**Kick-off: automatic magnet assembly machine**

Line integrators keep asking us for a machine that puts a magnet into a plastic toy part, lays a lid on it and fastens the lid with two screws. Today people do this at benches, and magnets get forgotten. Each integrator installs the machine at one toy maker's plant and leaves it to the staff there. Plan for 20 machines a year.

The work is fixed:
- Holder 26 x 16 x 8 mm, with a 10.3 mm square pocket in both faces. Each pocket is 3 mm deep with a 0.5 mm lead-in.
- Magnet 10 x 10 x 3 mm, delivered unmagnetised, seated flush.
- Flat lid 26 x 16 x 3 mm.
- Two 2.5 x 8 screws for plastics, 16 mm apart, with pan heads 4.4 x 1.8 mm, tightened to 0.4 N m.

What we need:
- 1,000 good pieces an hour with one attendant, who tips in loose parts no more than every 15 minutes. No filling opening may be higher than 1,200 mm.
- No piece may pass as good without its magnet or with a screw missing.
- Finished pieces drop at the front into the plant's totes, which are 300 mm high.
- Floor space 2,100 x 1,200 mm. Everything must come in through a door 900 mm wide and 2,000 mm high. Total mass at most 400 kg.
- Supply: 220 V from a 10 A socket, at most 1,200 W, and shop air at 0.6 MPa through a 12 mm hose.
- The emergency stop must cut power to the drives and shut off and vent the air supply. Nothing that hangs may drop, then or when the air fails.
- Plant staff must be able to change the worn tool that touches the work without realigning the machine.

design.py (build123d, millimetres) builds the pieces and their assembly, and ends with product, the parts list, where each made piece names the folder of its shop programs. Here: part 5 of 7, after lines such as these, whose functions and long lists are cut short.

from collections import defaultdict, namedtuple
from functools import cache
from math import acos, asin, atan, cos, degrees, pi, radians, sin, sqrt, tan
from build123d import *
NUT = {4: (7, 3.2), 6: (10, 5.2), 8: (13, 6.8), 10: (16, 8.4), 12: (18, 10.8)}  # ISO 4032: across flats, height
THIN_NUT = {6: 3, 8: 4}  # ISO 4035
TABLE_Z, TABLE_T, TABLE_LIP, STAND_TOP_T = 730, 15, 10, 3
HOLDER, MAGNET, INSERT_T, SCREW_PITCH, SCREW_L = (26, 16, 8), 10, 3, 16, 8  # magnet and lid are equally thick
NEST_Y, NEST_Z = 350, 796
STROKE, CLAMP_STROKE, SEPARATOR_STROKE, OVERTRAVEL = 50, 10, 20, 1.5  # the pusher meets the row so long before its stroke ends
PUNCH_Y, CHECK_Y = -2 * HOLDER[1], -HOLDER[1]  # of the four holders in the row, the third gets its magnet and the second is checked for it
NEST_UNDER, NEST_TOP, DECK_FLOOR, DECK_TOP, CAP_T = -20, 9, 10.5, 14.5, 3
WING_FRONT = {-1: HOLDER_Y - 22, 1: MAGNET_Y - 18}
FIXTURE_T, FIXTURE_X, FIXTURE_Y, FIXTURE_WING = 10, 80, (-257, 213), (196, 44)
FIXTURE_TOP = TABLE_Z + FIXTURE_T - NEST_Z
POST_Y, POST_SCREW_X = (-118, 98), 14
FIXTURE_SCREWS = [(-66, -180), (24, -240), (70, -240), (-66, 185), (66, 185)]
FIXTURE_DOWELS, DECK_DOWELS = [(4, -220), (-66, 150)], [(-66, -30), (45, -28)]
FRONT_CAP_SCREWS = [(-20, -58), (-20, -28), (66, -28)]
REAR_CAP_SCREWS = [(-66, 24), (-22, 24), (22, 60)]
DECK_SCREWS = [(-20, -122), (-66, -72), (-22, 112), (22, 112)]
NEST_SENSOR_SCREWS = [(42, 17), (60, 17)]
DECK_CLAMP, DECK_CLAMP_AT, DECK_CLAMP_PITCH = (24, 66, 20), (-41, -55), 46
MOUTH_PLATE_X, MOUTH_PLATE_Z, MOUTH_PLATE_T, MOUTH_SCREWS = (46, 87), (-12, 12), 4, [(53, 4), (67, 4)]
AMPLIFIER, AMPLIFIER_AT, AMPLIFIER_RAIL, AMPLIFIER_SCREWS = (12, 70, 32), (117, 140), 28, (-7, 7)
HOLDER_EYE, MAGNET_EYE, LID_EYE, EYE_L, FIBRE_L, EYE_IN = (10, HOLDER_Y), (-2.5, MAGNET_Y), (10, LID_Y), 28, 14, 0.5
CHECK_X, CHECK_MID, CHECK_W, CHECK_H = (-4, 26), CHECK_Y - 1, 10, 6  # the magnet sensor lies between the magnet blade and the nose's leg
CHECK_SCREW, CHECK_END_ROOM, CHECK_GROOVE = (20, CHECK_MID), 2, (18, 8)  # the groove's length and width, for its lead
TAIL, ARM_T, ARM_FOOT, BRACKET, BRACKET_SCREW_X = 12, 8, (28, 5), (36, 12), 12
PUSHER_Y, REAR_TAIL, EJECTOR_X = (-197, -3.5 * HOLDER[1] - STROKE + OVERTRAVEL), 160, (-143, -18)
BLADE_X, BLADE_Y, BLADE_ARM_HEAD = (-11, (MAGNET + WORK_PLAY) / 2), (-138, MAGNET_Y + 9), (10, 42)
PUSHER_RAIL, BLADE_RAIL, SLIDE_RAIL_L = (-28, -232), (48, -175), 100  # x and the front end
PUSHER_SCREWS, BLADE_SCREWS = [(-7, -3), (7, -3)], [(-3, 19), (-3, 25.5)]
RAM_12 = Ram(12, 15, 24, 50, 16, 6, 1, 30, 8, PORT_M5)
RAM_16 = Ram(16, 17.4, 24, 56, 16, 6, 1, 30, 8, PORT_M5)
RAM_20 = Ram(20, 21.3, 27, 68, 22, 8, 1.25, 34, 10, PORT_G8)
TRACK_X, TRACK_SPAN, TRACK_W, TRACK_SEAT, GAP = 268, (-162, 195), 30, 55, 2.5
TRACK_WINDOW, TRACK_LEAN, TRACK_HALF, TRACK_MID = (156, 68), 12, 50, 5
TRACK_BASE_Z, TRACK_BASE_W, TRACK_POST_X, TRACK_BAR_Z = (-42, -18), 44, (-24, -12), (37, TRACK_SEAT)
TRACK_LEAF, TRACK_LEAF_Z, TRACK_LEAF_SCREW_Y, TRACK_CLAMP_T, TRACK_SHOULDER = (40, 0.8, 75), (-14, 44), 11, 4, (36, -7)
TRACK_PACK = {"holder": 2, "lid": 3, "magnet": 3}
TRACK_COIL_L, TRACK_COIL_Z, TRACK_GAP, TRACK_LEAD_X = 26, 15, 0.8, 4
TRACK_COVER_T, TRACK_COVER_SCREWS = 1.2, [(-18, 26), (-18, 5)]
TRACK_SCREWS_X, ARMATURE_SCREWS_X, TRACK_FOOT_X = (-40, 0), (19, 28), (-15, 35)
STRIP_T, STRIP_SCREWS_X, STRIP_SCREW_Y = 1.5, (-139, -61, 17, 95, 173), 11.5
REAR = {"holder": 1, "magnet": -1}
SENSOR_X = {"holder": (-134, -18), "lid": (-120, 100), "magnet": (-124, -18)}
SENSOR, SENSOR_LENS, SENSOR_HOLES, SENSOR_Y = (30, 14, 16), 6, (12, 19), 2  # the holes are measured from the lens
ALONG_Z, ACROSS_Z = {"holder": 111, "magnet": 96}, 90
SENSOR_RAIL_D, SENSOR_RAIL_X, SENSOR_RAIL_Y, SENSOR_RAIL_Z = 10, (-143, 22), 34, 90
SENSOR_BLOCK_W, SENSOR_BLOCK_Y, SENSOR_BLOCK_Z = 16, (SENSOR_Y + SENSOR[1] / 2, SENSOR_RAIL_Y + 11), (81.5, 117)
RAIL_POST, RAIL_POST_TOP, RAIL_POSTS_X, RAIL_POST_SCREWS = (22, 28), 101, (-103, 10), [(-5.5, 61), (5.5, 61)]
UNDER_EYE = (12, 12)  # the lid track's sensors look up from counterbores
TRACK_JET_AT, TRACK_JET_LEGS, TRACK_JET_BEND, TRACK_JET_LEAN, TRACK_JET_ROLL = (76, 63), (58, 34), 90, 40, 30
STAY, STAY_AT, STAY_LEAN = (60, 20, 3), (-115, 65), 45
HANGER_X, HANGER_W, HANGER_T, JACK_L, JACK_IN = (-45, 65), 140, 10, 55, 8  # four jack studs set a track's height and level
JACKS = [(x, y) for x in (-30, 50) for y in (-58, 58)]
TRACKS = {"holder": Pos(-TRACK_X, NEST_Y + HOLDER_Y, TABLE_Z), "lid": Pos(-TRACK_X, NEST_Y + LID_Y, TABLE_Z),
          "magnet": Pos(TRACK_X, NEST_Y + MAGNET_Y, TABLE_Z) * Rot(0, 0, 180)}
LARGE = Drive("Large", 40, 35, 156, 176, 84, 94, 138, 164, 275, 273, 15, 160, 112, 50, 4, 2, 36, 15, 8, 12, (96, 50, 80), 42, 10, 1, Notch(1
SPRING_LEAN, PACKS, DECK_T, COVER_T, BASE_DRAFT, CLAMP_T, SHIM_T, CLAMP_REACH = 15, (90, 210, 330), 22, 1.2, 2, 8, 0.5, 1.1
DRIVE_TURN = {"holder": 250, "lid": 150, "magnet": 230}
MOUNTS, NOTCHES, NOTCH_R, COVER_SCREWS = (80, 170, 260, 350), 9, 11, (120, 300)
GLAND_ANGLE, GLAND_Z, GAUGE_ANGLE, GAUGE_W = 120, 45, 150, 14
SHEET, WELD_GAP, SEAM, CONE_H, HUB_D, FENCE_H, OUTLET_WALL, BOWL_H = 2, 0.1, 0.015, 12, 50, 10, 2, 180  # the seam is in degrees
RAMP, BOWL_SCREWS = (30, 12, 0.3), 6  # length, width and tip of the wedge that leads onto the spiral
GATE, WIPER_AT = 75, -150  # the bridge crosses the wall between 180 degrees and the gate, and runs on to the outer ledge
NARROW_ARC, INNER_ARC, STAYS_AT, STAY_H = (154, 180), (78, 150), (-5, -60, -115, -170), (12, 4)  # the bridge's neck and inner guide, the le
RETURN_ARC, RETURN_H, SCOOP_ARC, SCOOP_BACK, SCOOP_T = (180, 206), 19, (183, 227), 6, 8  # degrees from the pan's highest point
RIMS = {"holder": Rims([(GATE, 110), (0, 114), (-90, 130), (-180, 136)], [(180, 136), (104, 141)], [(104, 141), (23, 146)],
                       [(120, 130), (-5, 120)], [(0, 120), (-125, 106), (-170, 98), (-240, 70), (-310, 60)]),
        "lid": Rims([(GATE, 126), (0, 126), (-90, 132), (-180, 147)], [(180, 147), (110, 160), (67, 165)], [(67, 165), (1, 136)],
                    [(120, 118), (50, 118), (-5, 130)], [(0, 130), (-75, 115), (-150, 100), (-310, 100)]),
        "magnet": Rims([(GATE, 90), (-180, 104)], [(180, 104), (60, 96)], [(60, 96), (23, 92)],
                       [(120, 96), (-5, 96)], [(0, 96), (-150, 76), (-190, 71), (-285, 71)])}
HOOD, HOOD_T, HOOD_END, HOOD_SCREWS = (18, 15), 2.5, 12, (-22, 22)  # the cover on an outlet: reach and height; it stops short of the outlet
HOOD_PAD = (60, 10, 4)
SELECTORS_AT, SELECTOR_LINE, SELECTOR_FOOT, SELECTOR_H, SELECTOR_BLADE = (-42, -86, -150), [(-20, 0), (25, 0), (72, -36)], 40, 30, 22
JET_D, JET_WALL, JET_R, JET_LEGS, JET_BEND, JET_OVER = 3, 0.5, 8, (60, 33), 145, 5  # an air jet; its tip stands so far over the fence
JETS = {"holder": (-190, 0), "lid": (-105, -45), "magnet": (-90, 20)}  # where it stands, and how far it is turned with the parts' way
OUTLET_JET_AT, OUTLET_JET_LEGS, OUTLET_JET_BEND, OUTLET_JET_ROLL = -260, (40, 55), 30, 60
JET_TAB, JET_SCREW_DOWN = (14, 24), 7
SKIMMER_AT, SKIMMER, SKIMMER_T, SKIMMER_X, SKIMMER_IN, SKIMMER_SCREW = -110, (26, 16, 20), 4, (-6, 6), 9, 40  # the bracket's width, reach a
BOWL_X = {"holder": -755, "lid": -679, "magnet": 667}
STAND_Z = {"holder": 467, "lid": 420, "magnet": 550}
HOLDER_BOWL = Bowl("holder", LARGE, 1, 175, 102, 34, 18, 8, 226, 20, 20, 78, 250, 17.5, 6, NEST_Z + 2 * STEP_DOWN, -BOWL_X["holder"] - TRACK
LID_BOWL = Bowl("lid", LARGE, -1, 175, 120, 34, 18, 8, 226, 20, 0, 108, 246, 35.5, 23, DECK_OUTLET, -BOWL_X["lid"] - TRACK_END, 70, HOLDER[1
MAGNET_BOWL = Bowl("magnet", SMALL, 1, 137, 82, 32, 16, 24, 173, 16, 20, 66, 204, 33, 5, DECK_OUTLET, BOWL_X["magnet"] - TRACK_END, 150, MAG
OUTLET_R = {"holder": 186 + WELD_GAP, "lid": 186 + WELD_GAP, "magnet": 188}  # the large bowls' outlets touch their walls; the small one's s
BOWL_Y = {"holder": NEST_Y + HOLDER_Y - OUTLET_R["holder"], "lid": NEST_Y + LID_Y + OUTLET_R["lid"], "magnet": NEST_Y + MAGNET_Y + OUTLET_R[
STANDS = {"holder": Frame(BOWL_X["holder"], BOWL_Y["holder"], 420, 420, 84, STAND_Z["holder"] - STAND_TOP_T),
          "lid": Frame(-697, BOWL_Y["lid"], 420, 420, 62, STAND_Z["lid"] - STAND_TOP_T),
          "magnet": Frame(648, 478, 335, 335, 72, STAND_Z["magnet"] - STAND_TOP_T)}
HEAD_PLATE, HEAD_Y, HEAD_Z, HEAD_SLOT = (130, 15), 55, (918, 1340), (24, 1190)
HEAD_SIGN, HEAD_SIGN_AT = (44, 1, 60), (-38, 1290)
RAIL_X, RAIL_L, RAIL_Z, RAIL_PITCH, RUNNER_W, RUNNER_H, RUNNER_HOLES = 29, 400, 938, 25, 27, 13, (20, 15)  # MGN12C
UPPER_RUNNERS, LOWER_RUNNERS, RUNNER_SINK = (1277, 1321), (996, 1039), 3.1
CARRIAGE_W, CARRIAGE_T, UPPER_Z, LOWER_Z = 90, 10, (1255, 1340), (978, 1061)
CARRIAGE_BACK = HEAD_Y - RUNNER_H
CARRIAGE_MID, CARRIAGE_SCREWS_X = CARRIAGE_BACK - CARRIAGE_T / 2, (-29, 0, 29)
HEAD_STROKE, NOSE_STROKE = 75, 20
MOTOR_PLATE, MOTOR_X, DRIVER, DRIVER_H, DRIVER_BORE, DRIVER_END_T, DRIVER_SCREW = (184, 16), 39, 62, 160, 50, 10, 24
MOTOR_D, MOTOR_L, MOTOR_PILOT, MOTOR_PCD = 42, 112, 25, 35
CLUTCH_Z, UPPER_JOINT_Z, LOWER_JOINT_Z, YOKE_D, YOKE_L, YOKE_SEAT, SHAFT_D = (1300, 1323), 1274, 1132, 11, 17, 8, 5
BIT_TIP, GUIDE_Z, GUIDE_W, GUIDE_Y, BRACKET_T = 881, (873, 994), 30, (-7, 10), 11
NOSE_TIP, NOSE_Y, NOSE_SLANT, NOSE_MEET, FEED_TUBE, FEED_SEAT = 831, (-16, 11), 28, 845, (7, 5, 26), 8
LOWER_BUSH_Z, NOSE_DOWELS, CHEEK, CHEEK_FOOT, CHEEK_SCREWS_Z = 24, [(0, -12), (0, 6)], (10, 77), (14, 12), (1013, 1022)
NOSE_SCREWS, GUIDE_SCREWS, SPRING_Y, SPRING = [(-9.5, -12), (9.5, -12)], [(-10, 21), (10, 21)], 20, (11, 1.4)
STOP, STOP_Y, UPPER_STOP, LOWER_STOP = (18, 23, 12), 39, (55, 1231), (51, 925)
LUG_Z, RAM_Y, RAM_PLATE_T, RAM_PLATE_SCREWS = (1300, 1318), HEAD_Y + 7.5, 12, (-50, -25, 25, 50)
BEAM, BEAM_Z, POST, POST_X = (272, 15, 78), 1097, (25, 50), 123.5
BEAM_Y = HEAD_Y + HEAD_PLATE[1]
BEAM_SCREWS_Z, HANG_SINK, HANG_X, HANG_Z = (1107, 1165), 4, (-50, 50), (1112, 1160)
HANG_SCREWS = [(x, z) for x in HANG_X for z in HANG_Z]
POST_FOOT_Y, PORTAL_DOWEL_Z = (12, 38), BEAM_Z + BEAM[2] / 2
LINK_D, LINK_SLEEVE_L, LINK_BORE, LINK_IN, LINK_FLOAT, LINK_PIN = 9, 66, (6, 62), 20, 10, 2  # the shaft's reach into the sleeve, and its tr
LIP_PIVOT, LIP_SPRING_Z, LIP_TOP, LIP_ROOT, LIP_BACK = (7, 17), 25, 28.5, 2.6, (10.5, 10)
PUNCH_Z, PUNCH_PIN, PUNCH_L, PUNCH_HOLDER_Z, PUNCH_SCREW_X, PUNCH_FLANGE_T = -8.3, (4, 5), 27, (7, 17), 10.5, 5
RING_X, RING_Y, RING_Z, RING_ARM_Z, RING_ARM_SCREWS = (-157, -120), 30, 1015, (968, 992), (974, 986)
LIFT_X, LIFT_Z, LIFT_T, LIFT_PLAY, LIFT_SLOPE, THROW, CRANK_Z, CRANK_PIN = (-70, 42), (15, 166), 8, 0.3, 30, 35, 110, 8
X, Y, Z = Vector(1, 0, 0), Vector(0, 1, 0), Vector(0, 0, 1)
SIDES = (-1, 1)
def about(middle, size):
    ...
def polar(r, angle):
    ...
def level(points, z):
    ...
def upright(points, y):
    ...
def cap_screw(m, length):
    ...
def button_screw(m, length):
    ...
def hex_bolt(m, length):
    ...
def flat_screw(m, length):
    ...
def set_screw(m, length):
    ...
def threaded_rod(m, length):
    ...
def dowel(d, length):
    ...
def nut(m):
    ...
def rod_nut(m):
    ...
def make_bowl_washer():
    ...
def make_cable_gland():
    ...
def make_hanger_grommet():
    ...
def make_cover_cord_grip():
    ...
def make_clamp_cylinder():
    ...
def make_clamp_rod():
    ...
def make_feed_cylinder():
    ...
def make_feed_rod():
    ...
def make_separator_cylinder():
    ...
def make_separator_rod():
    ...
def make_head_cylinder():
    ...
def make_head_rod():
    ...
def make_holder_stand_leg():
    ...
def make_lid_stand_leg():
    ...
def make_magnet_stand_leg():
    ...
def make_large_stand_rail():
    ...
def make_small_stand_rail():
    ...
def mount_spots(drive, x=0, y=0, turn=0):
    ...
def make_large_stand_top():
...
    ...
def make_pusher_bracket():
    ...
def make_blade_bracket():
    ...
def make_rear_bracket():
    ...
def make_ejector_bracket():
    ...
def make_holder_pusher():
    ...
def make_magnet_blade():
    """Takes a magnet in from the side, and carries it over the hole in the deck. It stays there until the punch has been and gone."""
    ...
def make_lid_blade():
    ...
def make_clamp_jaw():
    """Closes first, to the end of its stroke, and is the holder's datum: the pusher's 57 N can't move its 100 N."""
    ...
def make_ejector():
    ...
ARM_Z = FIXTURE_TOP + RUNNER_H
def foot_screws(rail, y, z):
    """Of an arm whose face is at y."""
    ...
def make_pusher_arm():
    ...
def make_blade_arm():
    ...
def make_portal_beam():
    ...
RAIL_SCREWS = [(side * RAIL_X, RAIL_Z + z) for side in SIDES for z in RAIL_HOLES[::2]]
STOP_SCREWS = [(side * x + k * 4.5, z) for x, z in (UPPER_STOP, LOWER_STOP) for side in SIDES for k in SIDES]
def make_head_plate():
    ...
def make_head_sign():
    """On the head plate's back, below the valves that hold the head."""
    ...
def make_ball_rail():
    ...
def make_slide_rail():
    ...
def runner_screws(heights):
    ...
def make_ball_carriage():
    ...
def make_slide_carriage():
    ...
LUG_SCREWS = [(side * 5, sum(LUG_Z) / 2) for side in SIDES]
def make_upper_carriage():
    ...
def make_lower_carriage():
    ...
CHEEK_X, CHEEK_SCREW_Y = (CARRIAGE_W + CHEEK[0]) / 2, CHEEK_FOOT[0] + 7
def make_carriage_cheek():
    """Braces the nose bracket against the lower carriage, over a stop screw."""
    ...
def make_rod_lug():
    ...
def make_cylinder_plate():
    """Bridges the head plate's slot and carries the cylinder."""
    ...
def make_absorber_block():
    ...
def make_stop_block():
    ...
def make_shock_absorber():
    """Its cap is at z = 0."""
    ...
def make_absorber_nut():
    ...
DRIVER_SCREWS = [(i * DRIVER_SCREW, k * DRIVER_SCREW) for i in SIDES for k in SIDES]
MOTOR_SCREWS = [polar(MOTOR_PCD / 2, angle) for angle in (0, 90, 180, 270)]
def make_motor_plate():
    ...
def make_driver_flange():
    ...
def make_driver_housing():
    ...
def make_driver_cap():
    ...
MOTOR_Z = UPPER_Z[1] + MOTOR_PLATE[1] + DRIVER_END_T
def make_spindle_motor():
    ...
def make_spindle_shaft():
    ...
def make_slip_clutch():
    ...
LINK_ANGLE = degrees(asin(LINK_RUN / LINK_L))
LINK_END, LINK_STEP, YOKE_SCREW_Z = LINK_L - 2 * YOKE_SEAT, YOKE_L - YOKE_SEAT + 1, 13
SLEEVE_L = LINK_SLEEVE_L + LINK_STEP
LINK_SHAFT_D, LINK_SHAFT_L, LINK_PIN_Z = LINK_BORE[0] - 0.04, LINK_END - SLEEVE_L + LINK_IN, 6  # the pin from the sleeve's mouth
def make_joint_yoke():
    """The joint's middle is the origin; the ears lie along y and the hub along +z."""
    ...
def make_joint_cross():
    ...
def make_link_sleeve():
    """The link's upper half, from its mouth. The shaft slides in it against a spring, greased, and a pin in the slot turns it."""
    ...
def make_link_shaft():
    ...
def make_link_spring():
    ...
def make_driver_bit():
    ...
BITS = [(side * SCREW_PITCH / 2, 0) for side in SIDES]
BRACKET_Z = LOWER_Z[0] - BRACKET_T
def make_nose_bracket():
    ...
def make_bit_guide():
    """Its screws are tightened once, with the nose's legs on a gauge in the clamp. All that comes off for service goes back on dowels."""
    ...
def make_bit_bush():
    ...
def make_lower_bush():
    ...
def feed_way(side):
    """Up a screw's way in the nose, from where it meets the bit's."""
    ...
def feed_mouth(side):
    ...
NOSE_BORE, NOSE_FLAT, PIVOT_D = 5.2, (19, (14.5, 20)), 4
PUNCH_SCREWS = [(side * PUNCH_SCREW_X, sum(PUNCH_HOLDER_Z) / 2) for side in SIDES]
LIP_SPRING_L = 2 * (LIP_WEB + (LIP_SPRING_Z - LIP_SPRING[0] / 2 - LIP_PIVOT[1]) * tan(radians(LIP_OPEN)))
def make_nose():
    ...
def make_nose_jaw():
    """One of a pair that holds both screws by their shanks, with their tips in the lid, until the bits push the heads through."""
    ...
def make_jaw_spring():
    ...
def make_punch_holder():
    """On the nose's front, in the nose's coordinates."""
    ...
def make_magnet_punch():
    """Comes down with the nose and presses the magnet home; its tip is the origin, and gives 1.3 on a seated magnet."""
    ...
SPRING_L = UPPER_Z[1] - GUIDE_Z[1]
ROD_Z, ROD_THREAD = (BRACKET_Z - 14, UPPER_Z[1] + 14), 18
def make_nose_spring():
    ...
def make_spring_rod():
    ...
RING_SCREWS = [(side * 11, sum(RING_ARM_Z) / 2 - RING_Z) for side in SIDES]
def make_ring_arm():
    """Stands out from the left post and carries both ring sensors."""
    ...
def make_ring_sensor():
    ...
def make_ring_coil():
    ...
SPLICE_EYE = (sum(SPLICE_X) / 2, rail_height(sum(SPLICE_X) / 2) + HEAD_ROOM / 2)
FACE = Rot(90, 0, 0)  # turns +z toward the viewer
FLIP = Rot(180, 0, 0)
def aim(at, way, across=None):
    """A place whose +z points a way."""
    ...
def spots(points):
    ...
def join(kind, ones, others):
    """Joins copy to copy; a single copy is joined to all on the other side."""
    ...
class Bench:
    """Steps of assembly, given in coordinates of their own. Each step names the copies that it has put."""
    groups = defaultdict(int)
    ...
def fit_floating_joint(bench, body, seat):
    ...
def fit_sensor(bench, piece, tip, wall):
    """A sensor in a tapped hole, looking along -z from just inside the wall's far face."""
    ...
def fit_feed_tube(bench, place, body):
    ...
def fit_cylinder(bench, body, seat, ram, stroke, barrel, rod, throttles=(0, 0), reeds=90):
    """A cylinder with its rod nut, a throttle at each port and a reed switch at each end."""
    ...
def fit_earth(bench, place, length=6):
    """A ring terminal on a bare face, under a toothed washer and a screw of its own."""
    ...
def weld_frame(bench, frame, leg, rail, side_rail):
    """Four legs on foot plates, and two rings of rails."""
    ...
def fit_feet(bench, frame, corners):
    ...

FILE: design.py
def fit_fixture(shop):
    bench = shop.aside("fixture", Pos(0, NEST_Y, NEST_Z))
    under = FIXTURE_TOP - FIXTURE_T
    base = bench.put(make_fixture_base(), Pos(0, 0, under))
    for y in POST_Y:
        post = bench.aside("nest post", Pos(0, y, FIXTURE_TOP))
        join("press", post.put(make_nest_post()), post.put(dowel(6, 50), Pos(0, 0, -7)))
        bench.take(post)
    floor = bench.aside("nest")
    nest = floor.put(make_nest())
    floor.put(make_mouth_plate(), [Pos(0, WING_FRONT[side] - MOUTH_PLATE_T / 2, 0) * Rot(0, 0, 90 - 90 * side) for side in SIDES], -Y, 20)
    floor.screw(cap_screw(4, 10), mouth_screws(MOUTH_PLATE_T), Y)
    bench.take(floor)
    bench.screw(flat_screw(6, 55), level(POST_SPOTS, under), Z)
    join("press", bench.put(dowel(4, 16), spots(level(DECK_DOWELS, DECK_TOP - 16.5)), Z, 25), nest)
    bench.put(make_holder_pusher(), body="holder pusher")
    bench.put(make_clamp_jaw(), body="clamp")
    bench.put(make_ejector(), body="ejector")
    bench.put(make_deck())
    bench.screw(cap_screw(4, 16), level(DECK_SCREWS, DECK_TOP), -Z)
    bench.put(make_magnet_sensor(), Pos(0, CHECK_MID, NEST_TOP))
    bench.screw(cap_screw(3, 10), level([CHECK_SCREW], NEST_TOP + CHECK_H), -Z)
    bench.put(make_magnet_blade(), body="magnet blade")
    bench.put(make_lid_blade(), body="lid blade")
    bench.put(make_front_cap(), Pos(0, 0, DECK_TOP))
    bench.put(make_rear_cap(), Pos(0, 0, DECK_TOP))
    bench.screw(cap_screw(4, 16), level(FRONT_CAP_SCREWS + REAR_CAP_SCREWS, DECK_TOP + CAP_T), -Z)
    bench.put(make_deck_clamp(), Pos(*DECK_CLAMP_AT, DECK_TOP))
    bench.screw(cap_screw(4, 35), level(DECK_CLAMP_SCREWS, DECK_TOP + DECK_CLAMP[2]), -Z)
    bench.put(make_nest_sensor(), Pos(0, 0, DECK_TOP))
    bench.screw(cap_screw(3, 30), level(NEST_SENSOR_SCREWS, DECK_TOP + 20), -Z)
    lying = Rot(-90, 0, 0)
    bench.put(make_slide_rail(), [Pos(*rail, FIXTURE_TOP) * lying for rail in (PUSHER_RAIL, BLADE_RAIL)], [(0, -30, 0), (0, 0, 20)])
    bench.screw(cap_screw(3, 10), level(SLIDE_RAIL_SPOTS, FIXTURE_TOP + 3.5), -Z)
    for body, arm, rail, y, m, screws in (("holder pusher", make_pusher_arm(), PUSHER_RAIL, PUSHER_Y[0], 4, PUSHER_SCREWS),
                                          ("magnet blade", make_blade_arm(), BLADE_RAIL, BLADE_Y[0], 3, BLADE_SCREWS)):
        bench.put(make_slide_carriage(), Pos(rail[0], y - ARM_T / 2, FIXTURE_TOP) * lying, -Y, 55, body)
        bench.put(arm, Pos(0, y, 0), -Y, 30, body)
        bench.screw(cap_screw(3, 8), foot_screws(rail, y, ARM_Z + ARM_FOOT[1]), -Z, body)
        bench.screw(cap_screw(m, 16), upright(screws, y - ARM_T), Y, body)
    feed = (RAM_12, STROKE, make_feed_cylinder(), make_feed_rod())
    cylinders = {"holder pusher": (aim(PUSHER_SEAT, Y, -X), *feed, (0, 0), 140),
                 "magnet blade": (aim(BLADE_SEAT, Y, -X), RAM_12, SEPARATOR_STROKE, make_separator_cylinder(), make_separator_rod(), (0, 0), 125),
                 "clamp": (aim(JAW_SEAT, -Y, -Z), RAM_16, CLAMP_STROKE, make_clamp_cylinder(), make_clamp_rod(), (180, 180)),
                 "lid blade": (aim(LID_SEAT, -Y, X), *feed, (180, 180)),
                 "ejector": (aim(EJECTOR_SEAT, X, Y), *feed, (180, 180), -25)}
    for body, (seat, *_) in cylinders.items():
        fit_floating_joint(bench, body, seat)
    for piece, place in zip((make_pusher_bracket(), make_blade_bracket(), make_rear_bracket(), make_ejector_bracket()), BRACKET_PLACES):
        bench.put(piece, place, Z, 110)
    bench.screw(flat_screw(5, 20), level(BRACKET_SPOTS, under), Z)
    slides = {body: fit_cylinder(bench, body, *cylinder) for body, cylinder in cylinders.items()}
    join("press", bench.put(dowel(6, 20), spots(level(FIXTURE_DOWELS, FIXTURE_TOP - 20)), Z, 30), base)
    shop.take(bench, Z, 100)
    shop.screw(cap_screw(6, 20), level(on_fixture(FIXTURE_SCREWS), TABLE_Z + FIXTURE_T), -Z)
    rail = shop.put(make_amplifier_rail(), Pos(*AMPLIFIER_AT, TABLE_Z) * FACE)
    shop.screw(button_screw(4, 8), level(AMPLIFIER_SPOTS, TABLE_Z + 1), -Z)
    for x in AMPLIFIERS_X:
        join("snap", shop.put(make_fibre_amplifier(), Pos(x, AMPLIFIER_AT[1], TABLE_Z) * FACE, Z, 30), rail)
    return slides


# The sensors that see the holder, the magnet and the lid at their slides: the place and the wall's thickness
EYES = [(Pos(x, NEST_Y + y, NEST_Z + z), wall) for (x, y), z, wall in ((HOLDER_EYE, NEST_TOP, DECK_TOP - NEST_TOP), (MAGNET_EYE, DECK_TOP, CAP_T), (LID_EYE, DECK_TOP, CAP_T))]
AMPLIFIERS_X = about(AMPLIFIER_AT[0], AMPLIFIER[0] + 0.2)


def sensor_places(name):
    """The first lies along the track, the second across it."""
    (first, second), rear = SENSOR_X[name], REAR[name]
    return [Pos(first + sum(SENSOR_HOLES) / 2, rear * SENSOR_Y, ALONG_Z[name]) * Rot(0, 0, 180),
            Pos(second - (SENSOR_BLOCK_W + SENSOR[1]) / 2, rear * SENSOR_Y, ACROSS_Z) * Rot(0, 0, rear * 90)]


def track_jet_places(name):
    """Of the tab on the track's front side, and of the jet along the tab's edge."""
    (x, z), front = TRACK_JET_AT, -REAR[name]
    screw = Pos(x, front * TRACK_W / 2, z) * Rot(0, TRACK_JET_LEAN, 0)
    foot = Pos(-(JET_TAB[0] + JET_D) / 2, front * SHEET, -JET_SCREW_DOWN - 5)
    return screw * Rot(0, 0, 90 - 90 * front), screw * foot * Rot(0, 0, -90 - front * TRACK_JET_ROLL) * Rot(0, -90, 0)


def fit_sensor_rail(bench, name):
    rear = REAR[name]
    turn, back, r = Rot(0, 0, 90 - 90 * rear), rear * Y, SENSOR_RAIL_D / 2
    bench.put(make_sensor_block(), [Pos(x, 0, 0) * turn for x in SENSOR_X[name]])
    bench.put(make_sensor_rail(), Pos(0, rear * SENSOR_RAIL_Y, SENSOR_RAIL_Z), -X, 180)
    bench.screw(set_screw(4, 6), [(x, rear * SENSOR_RAIL_Y, SENSOR_RAIL_Z + r + 6) for x in RAIL_POSTS_X], -Z)
    bench.screw(set_screw(4, 6), [(x, rear * (SENSOR_RAIL_Y + r + 6), SENSOR_RAIL_Z) for x in SENSOR_X[name]], -back)
    for place, out in zip(sensor_places(name), (-back, -X)):
        bench.put(make_track_sensor(), place, out, 15)
        bench.screw(cap_screw(3, 20), [(place * Pos(x, 0, 0)).position + out * SENSOR[1] / 2 for x in SENSOR_HOLES], -out)
    tab, place = track_jet_places(name)
    jet = bench.aside("jet")
    join("solder", jet.put(make_jet_tab(), tab), jet.put(make_track_jet(), place, Z, 40))  # silver brazed by torch
    bench.take(jet, -back, 40)
    bench.screw(button_screw(4, 8), [tab.position - back * SHEET], back)

def fit_track(shop, name, piece):
    moving = f"{name} track"
    here = Bench(TRACKS[name])
    drive = here.aside("track drive")
    drive.put(make_track_base())
    fit_earth(drive, aim(TRACK_EARTH, -TRACK_THROW, Y))
    by = drive.put(make_track_coil(), way=X, travel=30)
    drive.screw(cap_screw(4, 20), TRACK_COIL_SCREWS, X)
    top = drive.aside("track bar", body=moving)
    bar = top.put(make_track_bar())
    by += top.put(make_track_armature(), way=-Z)
    top.screw(cap_screw(4, 20), [(x, 0, TRACK_SEAT - 5) for x in ARMATURE_SCREWS_X], -Z)
    packs, bends, pack = {}, [], TRACK_PACK[name] * TRACK_LEAF[1]
    for z, body in zip(TRACK_LEAF_Z, ("frame", moving)):
        if body == moving:
            drive.take(top, TRACK_THROW.rotate(Axis.Y, -90))
        for side in SIDES:
            def on_face(height, out):
                return Pos(leaf_face(side, height)[0], 0, height) * Rot(0, -TRACK_LEAN, 0) * Rot(0, 0, 90 - 90 * side) * Pos(out, 0, 0)

            out = side * TRACK_THROW
            if body == "frame":
                packs[side] = [drive.put(make_track_spring(), on_face(sum(TRACK_LEAF_Z) / 2, k * TRACK_LEAF[1]), out, 20) for k in range(TRACK_PACK[name])]
            clamp = drive.put(make_track_clamp(), on_face(z, pack), out, 20, body)
            drive.screw(cap_screw(4, 16), [Vector(spot) + out * (pack + TRACK_CLAMP_T) for spot in leaf_screws(side, z)], -out, body)
            if body == moving:
                bends += [packs[side][0] + bar, packs[side][-1] + clamp]
    for side in SIDES:
        drive.put(make_track_cover(), Pos(0, side * (TRACK_BASE_W + TRACK_COVER_T) / 2, 0), side * Y, 20)
        drive.screw(button_screw(4, 8), upright(TRACK_COVER_SCREWS, side * (TRACK_BASE_W / 2 + TRACK_COVER_T)), -side * Y)
    foot, nut_h = TRACK_BASE_Z[0] - HANGER_T, NUT[8][1]
    drive.put(make_track_hanger(), Pos(0, 0, TRACK_BASE_Z[0]), -Z, 20)
    drive.put(make_hanger_grommet(), Pos(TRACK_LEAD_X, 0, foot), -Z, 15)
    drive.screw(cap_screw(6, 20), [(x, 0, foot) for x in TRACK_FOOT_X], Z)
    here.screw(threaded_rod(8, JACK_L), level(JACKS, JACK_IN - TABLE_T - JACK_L), Z)
    for z in (-TABLE_T - nut_h, TRACK_BASE_Z[0]):
        here.put(nut(8), spots(level(JACKS, z)), -Z, JACK_L)
    here.take(drive, -Z, 125)
    here.put(nut(8), spots(level(JACKS, foot - nut_h)), -Z, 20)
    rail = here.aside("track", body=moving)
    rail.put(piece)
    floor, lid = track_levels(name)
    for x in SENSOR_X[name] * (name not in REAR):
        fit_sensor(rail, make_part_sensor(), Pos(x, 0, floor) * FLIP, floor - TRACK_SEAT - UNDER_EYE[1])
    if name in REAR:
        rail.put(make_rail_post(), [Pos(x, 0, 0) * Rot(0, 0, 90 - 90 * REAR[name]) for x in RAIL_POSTS_X], REAR[name] * Y, 20)
        rail.screw(cap_screw(4, 35), post_screws(name, TRACK_W / 2 + RAIL_POST[1]), -REAR[name] * Y)
    here.take(rail)
    here.screw(cap_screw(4, 16), [(x, 0, TRACK_SEAT + 6) for x in TRACK_SCREWS_X], -Z, moving)
    here.put(make_track_strip(), Pos(0, 0, lid + STRIP_T) * FLIP if name == "holder" else Pos(0, 0, lid), body=moving)
    here.screw(button_screw(3, 6), strip_screws(name, lid + STRIP_T), -Z, moving)
    if name in REAR:
        fittings = Bench(here.at, moving)
        fit_sensor_rail(fittings, name)
        here.steps += fittings.steps
    if name == "magnet":
        (x, z), face = STAY_AT, TRACK_W / 2 + NUT[4][1]
        here.put(nut(4), Pos(x, face, z) * FACE, Y, 15, moving)
        here.put(make_lead_stay(), Pos(x, face, z) * Rot(0, STAY_LEAN, 0), Y, 15, moving)
        here.screw(cap_screw(4, 12), [(x, face + STAY[2], z)], -Y, moving)
    shop.steps += here.steps
    return by, bends


def weld_bowl(bench, bowl, floor, wall, spiral, bridge, guard, tooling, guide, stay, ledge, fence, runout, last_fence, outlet, cover, tray, scoop, cheek, rim):
    hand, out, off_centre = bowl.hand, outlet_z(bowl), Pos(guard_shift(bowl), 0, 0)

    def slope(coil):
        return degrees(atan(abs(coil.pitch) / (2 * pi * coil.r)))

    def fenced(strip, side, x, z, angle):
        """A length of the outer track, from its lower end."""
        strip = bench.put(strip, Pos(x, 0, z - SHEET / 2) * Rot(0, 0, hand * angle), Z, BOWL_H)
        side = bench.put(side, Pos(x, 0, z - SHEET + FENCE_H / 2) * Rot(0, 0, hand * angle), Z, BOWL_H)
        join("weld", side, strip)
        return strip, side

    floor, wall = bench.put(floor, Pos(0, 0, CONE_H) * Rot(0, 0, DRIVE_TURN[bowl.name]) * FLIP), bench.put(wall)
    coil = spiral_coil(bowl)
    start = 180.1 + coil.angle
    before = degrees(asin((RAMP[0] / 2 + 1) / coil.r))
    join("weld", bench.put(make_ramp(), Rot(0, 0, hand * (start + before)) * Pos(coil.r, 0, SHEET) * Rot(0, 0, 90 - 90 * hand), Z, BOWL_H), floor)
    spiral = bench.put(spiral, Pos(0, 0, 1.75 * SHEET) * Rot(0, 0, hand * start), Z, BOWL_H)
    edge = Pos(0, -hand * (bowl.r - 1.5 * SHEET - 2.5 * WELD_GAP), over_spiral(bowl, WIPER_AT) + WIPER_H / 2)
    wiper = bench.put(make_wiper(), Rot(0, 0, hand * (WIPER_AT + 90)) * edge * Rot(0, slope(coil), 0) * Rot(90 - 90 * hand, 0, 0))
    tray = bench.put(tray, pan_plane(bowl), -Z, 90)
    pan = Bench(pan_plane(bowl))
    join("weld", bench.put(scoop, pan.at * Pos(0, 0, SHEET), pan.way(Vector(polar(1, hand * sum(SCOOP_ARC) / 2))), 120), tray)
    rim = bench.put(rim, way=-Z, travel=BOWL_H)
    cheek = bench.put(cheek, Pos(cheek_shift(bowl), 0, 0), Z, BOWL_H)
    stays = bench.put(stay, [Rot(0, 0, hand * angle) * Pos(bowl.r + WELD_GAP, 0, ledge_z(bowl, angle) - SHEET - WELD_GAP) for angle in STAYS_AT], Z, BOWL_H)
    ledge, fence = fenced(ledge, fence, 0, bowl.ledge_end, 180)
    runout, last_fence = fenced(runout, last_fence, runout_shift(bowl), out, 90)
    channel = Pos(0, hand * OUTLET_R[bowl.name], out - OUTLET_WALL)
    outlet = bench.put(outlet, channel, Z, BOWL_H)
    (w, h), outward = outlet_section(bowl), hand * Y
    side = channel.position + Vector(bowl.outlet_l - HOOD_END - bowl.cover_l / 2, hand * w / 2, h / 2)
    join("weld", bench.put(make_outlet_pad(), aim(side, outward, X), outward, 20), outlet)
    bridge = bench.put(bridge, Pos(0, 0, bowl.top - SHEET))
    guard, tooling = bench.put(guard, off_centre), bench.put(tooling, off_centre)
    join("weld", bridge, guard + tooling + bench.put(guide, off_centre * Pos(0, 0, bowl.top)))
    join("weld", wall, floor + spiral + wiper + tray + cheek + stays + bridge + guard)
    join("weld", ledge, stays + bridge + runout)
    join("weld", rim, tray + cheek + outlet)
    join("weld", guard + fence + runout, tooling + last_fence + outlet)
    if bowl is HOLDER_BOWL:
        places = [on_wall(bowl, bowl.fence_r + SHEET / 2 + WELD_GAP, angle, ledge_z(bowl, angle)) * Rot(0, slope(ledge_coil(bowl)), 0) for angle in SELECTORS_AT]
        join("weld", bench.put(make_ledge_selector(), places, Z, 80), fence)
    if bowl is MAGNET_BOWL:
        place = on_wall(bowl, bowl.r + WELD_GAP, SKIMMER_AT, rim_z(RIMS[bowl.name].wall, SKIMMER_AT))
        join("weld", bench.put(make_rim_bracket(), place), wall)
        for x in SKIMMER_X:
            skimmer = bench.aside("skimmer", place * Pos(x, -SKIMMER_IN, 0))
            skimmer.put(hex_bolt(4, SKIMMER_SCREW), Pos(0, 0, over_spiral(bowl, SKIMMER_AT) + SKIMMER_SCREW - place.position.Z))
            skimmer.put(nut(4), Pos(0, 0, make_rim_bracket().bounding_box().max.Z), -Z, SKIMMER_SCREW)
            bench.take(skimmer, Z, SKIMMER_SCREW)
    bench.put(cover, Pos(side + outward * HOOD_PAD[2]) * Rot(0, 0, 90 - 90 * hand), Z, 100)
    bench.screw(button_screw(3, 6), [side + X * x + outward * (HOOD_PAD[2] + HOOD_T) for x in HOOD_SCREWS], -outward)


def over_spiral(bowl, angle):
    """The height that just clears a flat part on the spiral's last turn."""
    return bowl.top - bowl.pitch * (180 + angle) / 360 + bowl.part_h + WIPER_GAP


def jet_places(bowl):
    """The air jet stands against its tab's edge; the outlet jet lies on its tab's top."""
    (angle, turn), (w, h), (tab, *others) = JETS[bowl.name], JET_TAB, jet_screws(bowl)
    rise = JET_LEGS[0] + JET_R * sin(radians(JET_BEND)) + JET_LEGS[1] * cos(radians(JET_BEND))
    foot = ledge_z(bowl, angle) - SHEET + FENCE_H + JET_OVER - rise
    standing = tab * Pos((w + JET_D) / 2, SHEET, foot - tab.position.Z) * Rot(0, 0, 180 + bowl.hand * turn) * Rot(0, -90, 0)
    lying = Pos(w - OUTLET_JET_LEGS[0], SHEET / 2, h - JET_SCREW_DOWN + JET_D / 2) * Rot(-90 - OUTLET_JET_ROLL, 0, 0)
    return [standing] + [other * lying for other in others]


def fit_jets(bench, bowl):
    for piece, place, tab in zip((make_air_jet(), make_outlet_jet()), jet_places(bowl), jet_screws(bowl)):
        jet, out = bench.aside("jet"), tab.y_axis.direction
        join("solder", jet.put(make_jet_tab(), tab), jet.put(piece, place, Z, 80))  # silver brazed by torch
        bench.take(jet, Z, 80)
        bench.screw(cap_screw(4, 8), [tab.position + out * SHEET], -out)
        bench.put(nut(4), aim(tab.position - out * (SHEET + 0.04), -out), [out * -4.5, Z * 60])


def bowl_place(bowl):
    return Pos(BOWL_X[bowl.name], BOWL_Y[bowl.name], STAND_Z[bowl.name] + bowl.drive.under + bowl.drive.plate_t) * Rot(0, 0, 180 * (BOWL_X[bowl.name] > 0))


def drive_place(bowl):
    return Pos(BOWL_X[bowl.name], BOWL_Y[bowl.name], STAND_Z[bowl.name]) * Rot(0, 0, DRIVE_TURN[bowl.name])


def bowl_earth(bowl):
    return Pos(earth_spot(bowl.drive)) * Rot(0, 0, GLAND_ANGLE + 180)


def fit_feeder(shop, bowl, stand_pieces, drive_pieces, bowl_pieces):
    """A stand."""
    frame, d, moving = STANDS[bowl.name], bowl.drive, f"{bowl.name} bowl"
    leg, rail, top = stand_pieces
    base, seat, leaf, shim, clamp, plate, cover, coil, armature, mount = drive_pieces
    large = d is LARGE
    whole = shop.aside("bowl feeder")
    stand = whole.aside("stand", Pos(frame.x, frame.y))
    _, rails, corners = weld_frame(stand, frame, leg, rail, rail)
    join("weld", stand.put(top, Pos(0, 0, frame.top)), [high for _, high in rails.values()])
    fit_feet(stand, frame, corners)
    whole.take(stand)

    drive = whole.aside("bowl drive", drive_place(bowl))
    drive.put(base)
    fit_earth(drive, bowl_earth(bowl))
    drive.put(mount, spots(level(mount_spots(d), 0)), -Z, 30)
    packs = [Rot(0, 0, angle) * Pos(d.leaf_r, 0, 0) * Rot(0, 0, 90 - 90 * bowl.hand) for angle in PACKS]
    drive.put(seat, [pack * Pos(0, 0, d.deck) for pack in packs])
    drive.screw(cap_screw(d.m, 35 if large else 30), level(seat_spots(d), d.deck - DECK_T + 2), Z)
    pole, length = d.under - d.core[0] / 4 - d.gap, 105 if large else 70
    foot = pole - d.core[2]
    drive.screw(threaded_rod(d.stud, length), level(stud_spots(d), d.deck - 12 + length), -Z)
    drive.put(nut(d.stud), spots(level(stud_spots(d), foot - 6 - NUT[d.stud][1])), Z, 50)
    by = drive.put(coil, Pos(0, 0, pole))
    drive.put(nut(d.stud), spots(level(stud_spots(d), foot)), Z, 100)
    head = drive.aside("top plate", body=moving)
    head.put(plate, Pos(0, 0, d.under))
    head.put(seat, [pack * Pos(0, 0, d.under) * FLIP for pack in packs], -Z)
    by += head.put(armature, Pos(0, 0, d.under), -Z)
    head.screw(flat_screw(d.m, 30 if large else 25), level(seat_spots(d), d.under + d.plate_t), -Z)
    head.screw(flat_screw(d.m, 25), level(armature_spots(d), d.under + d.plate_t), -Z)
    leaves = []
    for end, body in zip(SIDES, ("frame", moving)):
        if body == moving:
            drive.take(head)
        for pack in packs:
            place = pack * Pos(-d.leaf_r, 0, 0) * leaf_frame(d)
            out = (place * Pos(0, end, 0)).position - place.position
            for k in range(d.leaves * (body == "frame")):
                y = (pack_t(d) - d.leaf_t) / 2 - k * (d.leaf_t + SHIM_T)
                for tip, owner in zip(SIDES, ("frame", moving) * (k > 0)):
                    drive.put(shim, place * Pos(0, y + (d.leaf_t + SHIM_T) / 2, tip * bolt_reach(d)), out, 20, owner)
                leaves.append((*drive.put(leaf, place * Pos(0, y, 0), out, 20), *[drive.point((place * Pos(0, y, tip * bolt_reach(d))).position) for tip in SIDES]))
            drive.put(clamp, place * Rot(90 - 90 * end, 0, 0) * Pos(0, (pack_t(d) + CLAMP_T) / 2, bolt_reach(d)), out, 20, body)
            drive.screw(cap_screw(d.bolt, 35 if large else 30), [(place * Pos(0, end * (pack_t(d) / 2 + CLAMP_T), end * bolt_reach(d))).position], -out, body)
    shell = drive.put(cover, Pos(0, 0, d.shoulder), Z, d.under)
    for angle in COVER_SCREWS:
        drive.screw(button_screw(4, 10), [(*polar(d.cover_r, angle), d.deck - 5)], Vector(polar(-1, angle)))
    out = Vector(polar(1, GLAND_ANGLE))
    join("snap", drive.put(make_cover_cord_grip(), aim(out * (d.cover_r - COVER_T - 0.15) + Z * (d.shoulder + GLAND_Z), out), out, 15), shell)
    whole.take(drive)
    whole.screw(cap_screw(8, 12), level(mount_spots(d, BOWL_X[bowl.name], BOWL_Y[bowl.name], DRIVE_TURN[bowl.name]), frame.top), Z)

    here = Bench(bowl_place(bowl), moving)
    here.put(make_bowl_hub())
    pot = here.aside("bowl")
    weld_bowl(pot, bowl, *bowl_pieces)
    fit_jets(pot, bowl)
    here.take(pot)
    here.put(make_bowl_washer(), Pos(0, 0, CONE_H + SHEET))
    here.screw(cap_screw(12, 30), [(0, 0, CONE_H + SHEET + 2.5)], -Z)
    for x, y in bowl_screws(d, DRIVE_TURN[bowl.name]):  # down the middle of the bowl, then out under the wiper
        here.put(button_screw(6, 12), Pos(x, y, SHEET), [Z * 30, Vector(x, y) / -3, Z * BOWL_H])
    whole.steps += here.steps
    shop.take(whole, X if BOWL_X[bowl.name] > 0 else -X, 200)
    return by, leaves


def fit_feeders(shop):
    large = (make_large_drive_base(), make_large_spring_seat(), make_large_leaf_spring(), make_large_leaf_shim(), make_large_leaf_clamp(), make_large_top_plate(),
             make_large_drive_cover(), make_large_coil(), make_large_armature(), make_large_rubber_mount())
    small = (make_small_drive_base(), make_small_spring_seat(), make_small_leaf_spring(), make_small_leaf_shim(), make_small_leaf_clamp(), make_small_top_plate(),
             make_small_drive_cover(), make_small_coil(), make_small_armature(), make_small_rubber_mount())
    return {
        "lid": fit_feeder(shop, LID_BOWL, (make_lid_stand_leg(), make_large_stand_rail(), make_lid_stand_top()), large,
                          (make_large_bowl_floor(), make_lid_bowl_wall(), make_lid_spiral(), make_lid_bridge(), make_lid_guard(), make_lid_tooling_wall(),
                           make_lid_inner_guide(), make_large_ledge_stay(), make_lid_ledge(), make_lid_fence(), make_lid_runout(), make_lid_runout_fence(),
                           make_lid_outlet(), make_outlet_cover(), make_lid_pan_floor(), make_lid_scoop(), make_lid_pan_cheek(), make_lid_pan_wall())),
        "holder": fit_feeder(shop, HOLDER_BOWL, (make_holder_stand_leg(), make_large_stand_rail(), make_large_stand_top()), large,
                             (make_large_bowl_floor(), make_holder_bowl_wall(), make_holder_spiral(), make_holder_bridge(), make_holder_guard(), make_holder_tooling_wall(),
                              make_holder_inner_guide(), make_large_ledge_stay(), make_holder_ledge(), make_holder_fence(), make_holder_runout(), make_holder_runout_fence(),
                              make_holder_outlet(), make_long_outlet_cover(), make_holder_pan_floor(), make_holder_scoop(), make_holder_pan_cheek(), make_holder_pan_wall())),
        "magnet": fit_feeder(shop, MAGNET_BOWL, (make_magnet_stand_leg(), make_small_stand_rail(), make_small_stand_top()), small,
                             (make_small_bowl_floor(), make_magnet_bowl_wall(), make_magnet_spiral(), make_magnet_bridge(), make_magnet_guard(), make_magnet_tooling_wall(),
                              make_magnet_inner_guide(), make_small_ledge_stay(), make_magnet_ledge(), make_magnet_fence(), make_magnet_runout(), make_magnet_runout_fence(),
                              make_magnet_outlet(), make_long_outlet_cover(), make_magnet_pan_floor(), make_magnet_scoop(), make_magnet_pan_cheek(), make_magnet_pan_wall()))}


HANDS, JAWS = {-1: "left", 1: "right"}, {-1: "front jaw", 1: "rear jaw"}
Spindle = namedtuple("Spindle", "by stop spring low high")


def joint_points(side):
    return Vector(side * MOTOR_X, 0, UPPER_JOINT_Z), Vector(side * SCREW_PITCH / 2, 0, LOWER_JOINT_Z)


def fit_spindle(bench, side):
    """A drive on the motor plate, and its clutch, two universal joints, sprung link and bit."""
    hand, outward = HANDS[side], Rot(0, 0, 90 - 90 * side)
    spindle, link, shaft, bit = (f"{hand} {body}" for body in ("spindle", "link", "shaft", "bit"))
    drive = bench.aside("driver", Pos(side * MOTOR_X, 0, MOTOR_Z))
    drive.put(make_driver_flange(), Pos(0, 0, -DRIVER_END_T))
    by = drive.unit([(make_spindle_motor(), Location()), (make_spindle_shaft(), outward, spindle)], Z, 70)
    drive.screw(cap_screw(3, 12), level(MOTOR_SCREWS, 4 - DRIVER_END_T), Z)
    bench.take(drive, Z, 70)
    housing = bench.aside("driver housing", Pos(side * MOTOR_X, 0, MOTOR_Z))
    housing.put(make_driver_housing())
    housing.put(make_driver_cap(), Pos(0, 0, DRIVER_H))
    housing.screw(cap_screw(4, 16), level(DRIVER_SCREWS, DRIVER_H + DRIVER_END_T - 4.5), -Z)
    housing.put(make_cable_gland(), Pos(0, 0, DRIVER_H + DRIVER_END_T), Z, 20)
    bench.take(housing, Z, MOTOR_L + 10)
    bench.screw(cap_screw(4, 35), [(side * MOTOR_X + x, y, UPPER_Z[1] + 2) for x, y in DRIVER_SCREWS], Z)
    bench.put(make_slip_clutch(), Pos(side * MOTOR_X, 0, CLUTCH_Z[0]) * outward, -Z, 25, spindle)
    bench.screw(set_screw(4, 6), [(side * (MOTOR_X + 9.5), 0, CLUTCH_Z[1] - 6)], -side * X, spindle)
    upper, lower = (Pos(point) for point in joint_points(side))
    tilt = Rot(0, side * LINK_ANGLE, 0)
    along = (tilt * Pos(Z)).position
    yokes = [(upper * outward, spindle), (upper * tilt * FLIP * Rot(0, 0, 90), link), (lower * tilt * Rot(0, 0, -90), shaft), (lower * outward * FLIP, bit)]

    def joint(k, cross, way):
        bench.unit([(make_joint_yoke(), *yokes[k]), (make_joint_cross(), *cross), (make_joint_yoke(), *yokes[k + 1])], way, 20)

    def lock(k):
        place, body = yokes[k]
        top = (place * Pos(YOKE_D / 2, 0, YOKE_SCREW_Z)).position
        bench.screw(set_screw(3, 4), [top], ((place * Pos(0, 0, YOKE_SCREW_Z)).position - top).normalized(), body)

    joint(0, (upper * tilt, f"{hand} upper cross"), -Z)
    lock(0)
    telescope = bench.aside("link", lower * tilt * Pos(0, 0, YOKE_SEAT), link)
    mouth = LINK_END - SLEEVE_L
    sleeve = telescope.put(make_link_sleeve(), Pos(0, 0, mouth))
    spring = telescope.put(make_link_spring(), Pos(0, 0, LINK_SHAFT_L), -Z, LINK_BORE[1] + 5)
    rod = telescope.put(make_link_shaft(), way=-Z, travel=LINK_IN + 5, body=shaft)
    pin = telescope.put(dowel(LINK_PIN, 10), Pos(0, 5, mouth + LINK_PIN_Z) * FACE, -Y, 15, shaft)
    join("press", pin, rod)
    bench.take(telescope, -along, 20)
    lock(1)
    joint(2, (lower * tilt, f"{hand} lower cross"), -along)
    lock(2)
    bench.put(make_driver_bit(), Pos(side * SCREW_PITCH / 2, 0, BIT_TIP) * outward, -Z, 20, bit)
    lock(3)
    return Spindle(by, pin + sleeve, spring[0], telescope.point(0, 0, LINK_SHAFT_L), telescope.point(0, 0, mouth + LINK_BORE[1]))


def fit_nose(bench):
    """The nose with its jaws, feed tubes and punch."""
    nose = bench.put(make_nose())
    spring = bench.put(make_jaw_spring(), Pos(0, LIP_SPRING_L / 2, LIP_SPRING_Z) * FACE, -Y, 30)
    jaws = {}
    for side in SIDES:
        jaws[side] = bench.put(make_nose_jaw(), Rot(0, 0, 90 - 90 * side), -Z, 40, JAWS[side]) + nose
        join("press", bench.put(dowel(PIVOT_D, 35), aim((-17.5, side * LIP_PIVOT[0], LIP_PIVOT[1]), X), X, 45), nose)
        way = feed_way(side)
        fit_feed_tube(bench, aim(feed_mouth(side) - way * FEED_SEAT, way, way.cross(Y)), nose)
    join("press", bench.put(dowel(3, 8), spots(level(NOSE_DOWELS, GUIDE_Z[0] - NOSE_TIP - 4)), Z, 15), nose)
    bench.put(make_punch_holder(), way=-Y, travel=20)
    bench.screw(cap_screw(3, 12), upright(PUNCH_SCREWS, NOSE_Y[0] - PUNCH_FLANGE_T), Y)
    bench.put(make_magnet_punch(), Pos(0, PUNCH_Y, PUNCH_Z), Z, 35)
    bench.put(rod_nut(8), Pos(0, PUNCH_Y, PUNCH_HOLDER_Z[1]), Z, 15)
    return jaws, spring[0]

def fit_head(shop):
    portal = Bench(Pos(0, NEST_Y, 0))
    post_y = BEAM_Y + BEAM[1]
    beam = portal.put(make_portal_beam(), Pos(0, BEAM_Y, BEAM_Z), -Y, 30)
    portal.screw(cap_screw(6, 20), [(side * POST_X, BEAM_Y + 7, z) for side in SIDES for z in BEAM_SCREWS_Z], Y)
    join("press", portal.put(dowel(6, 16), [Pos(x, BEAM_Y + 8, PORTAL_DOWEL_Z) * FACE for x in HANG_X], -Y, 20), beam)

    head = portal.aside("head")
    back = head.put(make_head_plate(), Pos(0, HEAD_Y, HEAD_Z[0]))
    join("glue", head.put(make_head_sign(), Pos(HEAD_SIGN_AT[0], BEAM_Y, HEAD_SIGN_AT[1]), Y, 20), back)
    head.put(make_ball_rail(), [Pos(side * RAIL_X, HEAD_Y, RAIL_Z) for side in SIDES], -Y, 20)
    head.screw(cap_screw(3, 10), upright(RAIL_SCREWS, HEAD_Y - 3.5), Y)
    for piece, (x, z) in ((make_absorber_block(), UPPER_STOP), (make_stop_block(), LOWER_STOP)):
        head.put(piece, [Pos(side * x, HEAD_Y, z) for side in SIDES], -Y, 20)
    head.screw(cap_screw(4, 20), upright(STOP_SCREWS, BEAM_Y), -Y)
    absorbers = head.put(make_shock_absorber(), [Pos(side * UPPER_STOP[0], STOP_Y, UPPER_Z[1] - HEAD_STROKE) for side in SIDES])
    head.put(make_absorber_nut(), [Pos(side * UPPER_STOP[0], STOP_Y, UPPER_STOP[1] - STOP[2] / 2 - 3) for side in SIDES], -Z, 30)
    bolt = head.aside("stop screws")
    stops = bolt.screw(hex_bolt(6, 55), [(side * LOWER_STOP[0], STOP_Y, BRACKET_Z - NOSE_STROKE - 55) for side in SIDES], Z)
    bolt.put(rod_nut(6), [Pos(side * LOWER_STOP[0], STOP_Y, LOWER_STOP[1] - STOP[2] / 2 - THIN_NUT[6]) for side in SIDES], Z, 40)
    head.take(bolt, -Z, 40)
    for piece, runners, z, body in ((make_lower_carriage(), LOWER_RUNNERS, LOWER_Z, "nose"), (make_upper_carriage(), UPPER_RUNNERS, UPPER_Z, "head slide")):
        for height in runners:
            head.put(make_ball_carriage(), [Pos(side * RAIL_X, HEAD_Y, height) for side in SIDES], Z, RAIL_Z + RAIL_L + 30 - height, body)
        head.put(piece, Pos(0, CARRIAGE_BACK, z[0]), -Y, 20, body)
        head.screw(cap_screw(3, 10), upright(runner_screws(runners), CARRIAGE_BACK - CARRIAGE_T + RUNNER_SINK), Y, body)
    head.put(make_rod_lug(), Pos(0, CARRIAGE_BACK, LUG_Z[0]), Y, 40, "head slide")
    head.screw(cap_screw(4, 12), upright(LUG_SCREWS, CARRIAGE_BACK - CARRIAGE_T + 4.5), Y, "head slide")
    bracket = head.put(make_nose_bracket(), Pos(0, 0, BRACKET_Z), -Y, 50, "nose")
    head.screw(cap_screw(4, 16), [(x, CARRIAGE_MID, BRACKET_Z + 4.5) for x in CARRIAGE_SCREWS_X], Z, "nose")
    head.put(make_carriage_cheek(), [Pos(side * CHEEK_X, 0, LOWER_Z[0]) for side in SIDES], -Y, 50, "nose")
    head.screw(cap_screw(5, 20), [(side * CHEEK_X, CHEEK_SCREW_Y, LOWER_Z[0] + CHEEK_FOOT[1]) for side in SIDES], -Z, "nose")
    for side in SIDES:
        head.screw(cap_screw(3, 16), [(side * (CHEEK_X + CHEEK[0] / 2), CARRIAGE_MID, z) for z in CHEEK_SCREWS_Z], -side * X, "nose")
    guide = head.aside("bit guide", body="nose")
    holder = guide.put(make_bit_guide(), Pos(0, 0, GUIDE_Z[0]))
    join("press", guide.put(make_bit_bush(), spots(level(BITS, GUIDE_Z[1] - 10)), Z, 20), holder)
    join("press", guide.put(make_lower_bush(), spots(level(BITS, GUIDE_Z[0] + LOWER_BUSH_Z)), -Z, LOWER_BUSH_Z + 15), holder)
    nose = guide.aside("nose", Pos(0, 0, NOSE_TIP))
    jaws, jaw_spring = fit_nose(nose)
    guide.take(nose, -Z, 30)
    guide.screw(cap_screw(3, 10), level(NOSE_SCREWS, GUIDE_Z[0] + 4), -Z)
    head.take(guide, -Y, 40)
    head.screw(cap_screw(4, 25), level(GUIDE_SCREWS, GUIDE_Z[1]), -Z, "nose")
    spring = head.put(make_nose_spring(), Pos(0, SPRING_Y, GUIDE_Z[1]), -Y, 40, "nose")

    top = head.aside("drives", body="head slide")
    plate = top.put(make_motor_plate(), Pos(0, 0, UPPER_Z[1]))
    spindles = {side: fit_spindle(top, side) for side in SIDES}
    top.put(make_spring_rod(), Pos(0, SPRING_Y, ROD_Z[0]), -Z, 30)
    head.take(top, Z, SPRING_L + 60)
    head.screw(cap_screw(4, 20), [(x, CARRIAGE_MID, UPPER_Z[1] + MOTOR_PLATE[1] - 5) for x in CARRIAGE_SCREWS_X], -Z, "head slide")
    collar = head.put(nut(6), Pos(0, SPRING_Y, BRACKET_Z - NUT[6][1]), -Z, 20, "head slide")
    head.put(rod_nut(6), Pos(0, SPRING_Y, BRACKET_Z - NUT[6][1] - THIN_NUT[6]), -Z, 20, "head slide")
    head.put(make_cylinder_plate(), Pos(0, RAM_Y, HEAD_Z[1]), Y, 40)
    head.screw(cap_screw(5, 16), [(x, RAM_Y, HEAD_Z[1] + RAM_PLATE_T - 5.5) for x in RAM_PLATE_SCREWS], -Z)
    ram = fit_cylinder(head, "head slide", aim((0, RAM_Y, HEAD_Z[1] + RAM_PLATE_T), -Z, -X), RAM_20, HEAD_STROKE, make_head_cylinder(), make_head_rod())
    portal.take(head, -Y, 60)
    portal.screw(cap_screw(6, 20), upright(HANG_SCREWS, post_y - HANG_SINK), -Y)

    portal.put(make_ring_arm(), Pos(-POST_X, RING_Y, RING_ARM_Z[0]), -Y, 30)
    portal.screw(cap_screw(4, 50), [(-POST_X, RING_Y + 15, z) for z in RING_ARM_SCREWS], Y)
    for x in RING_X:
        portal.unit([(make_ring_sensor(), Pos(x, RING_Y, RING_Z)), (make_ring_coil(), Pos(x, RING_Y, RING_Z))], -Y, 30)
    portal.screw(cap_screw(3, 20), upright(on_panel(RING_X, RING_Z, RING_SCREWS), RING_Y - 14), Y)
    shop.steps += portal.steps
    for piece, (place, wall) in zip((make_fibre_head(), make_fibre_head(), make_part_sensor()), EYES):
        fit_sensor(shop, piece, place, wall)
    return ram, spindles, dict(plate=plate[0], absorber=absorbers[0], bracket=bracket[0], stop=stops[0], collar=collar[0], spring=spring[0], jaws=jaws, jaw_spring=jaw_spring)


RAIL_EYE = aim((SPLICE_EYE[0], LIFT_T / 2, SPLICE_EYE[1]), Y, -Z)
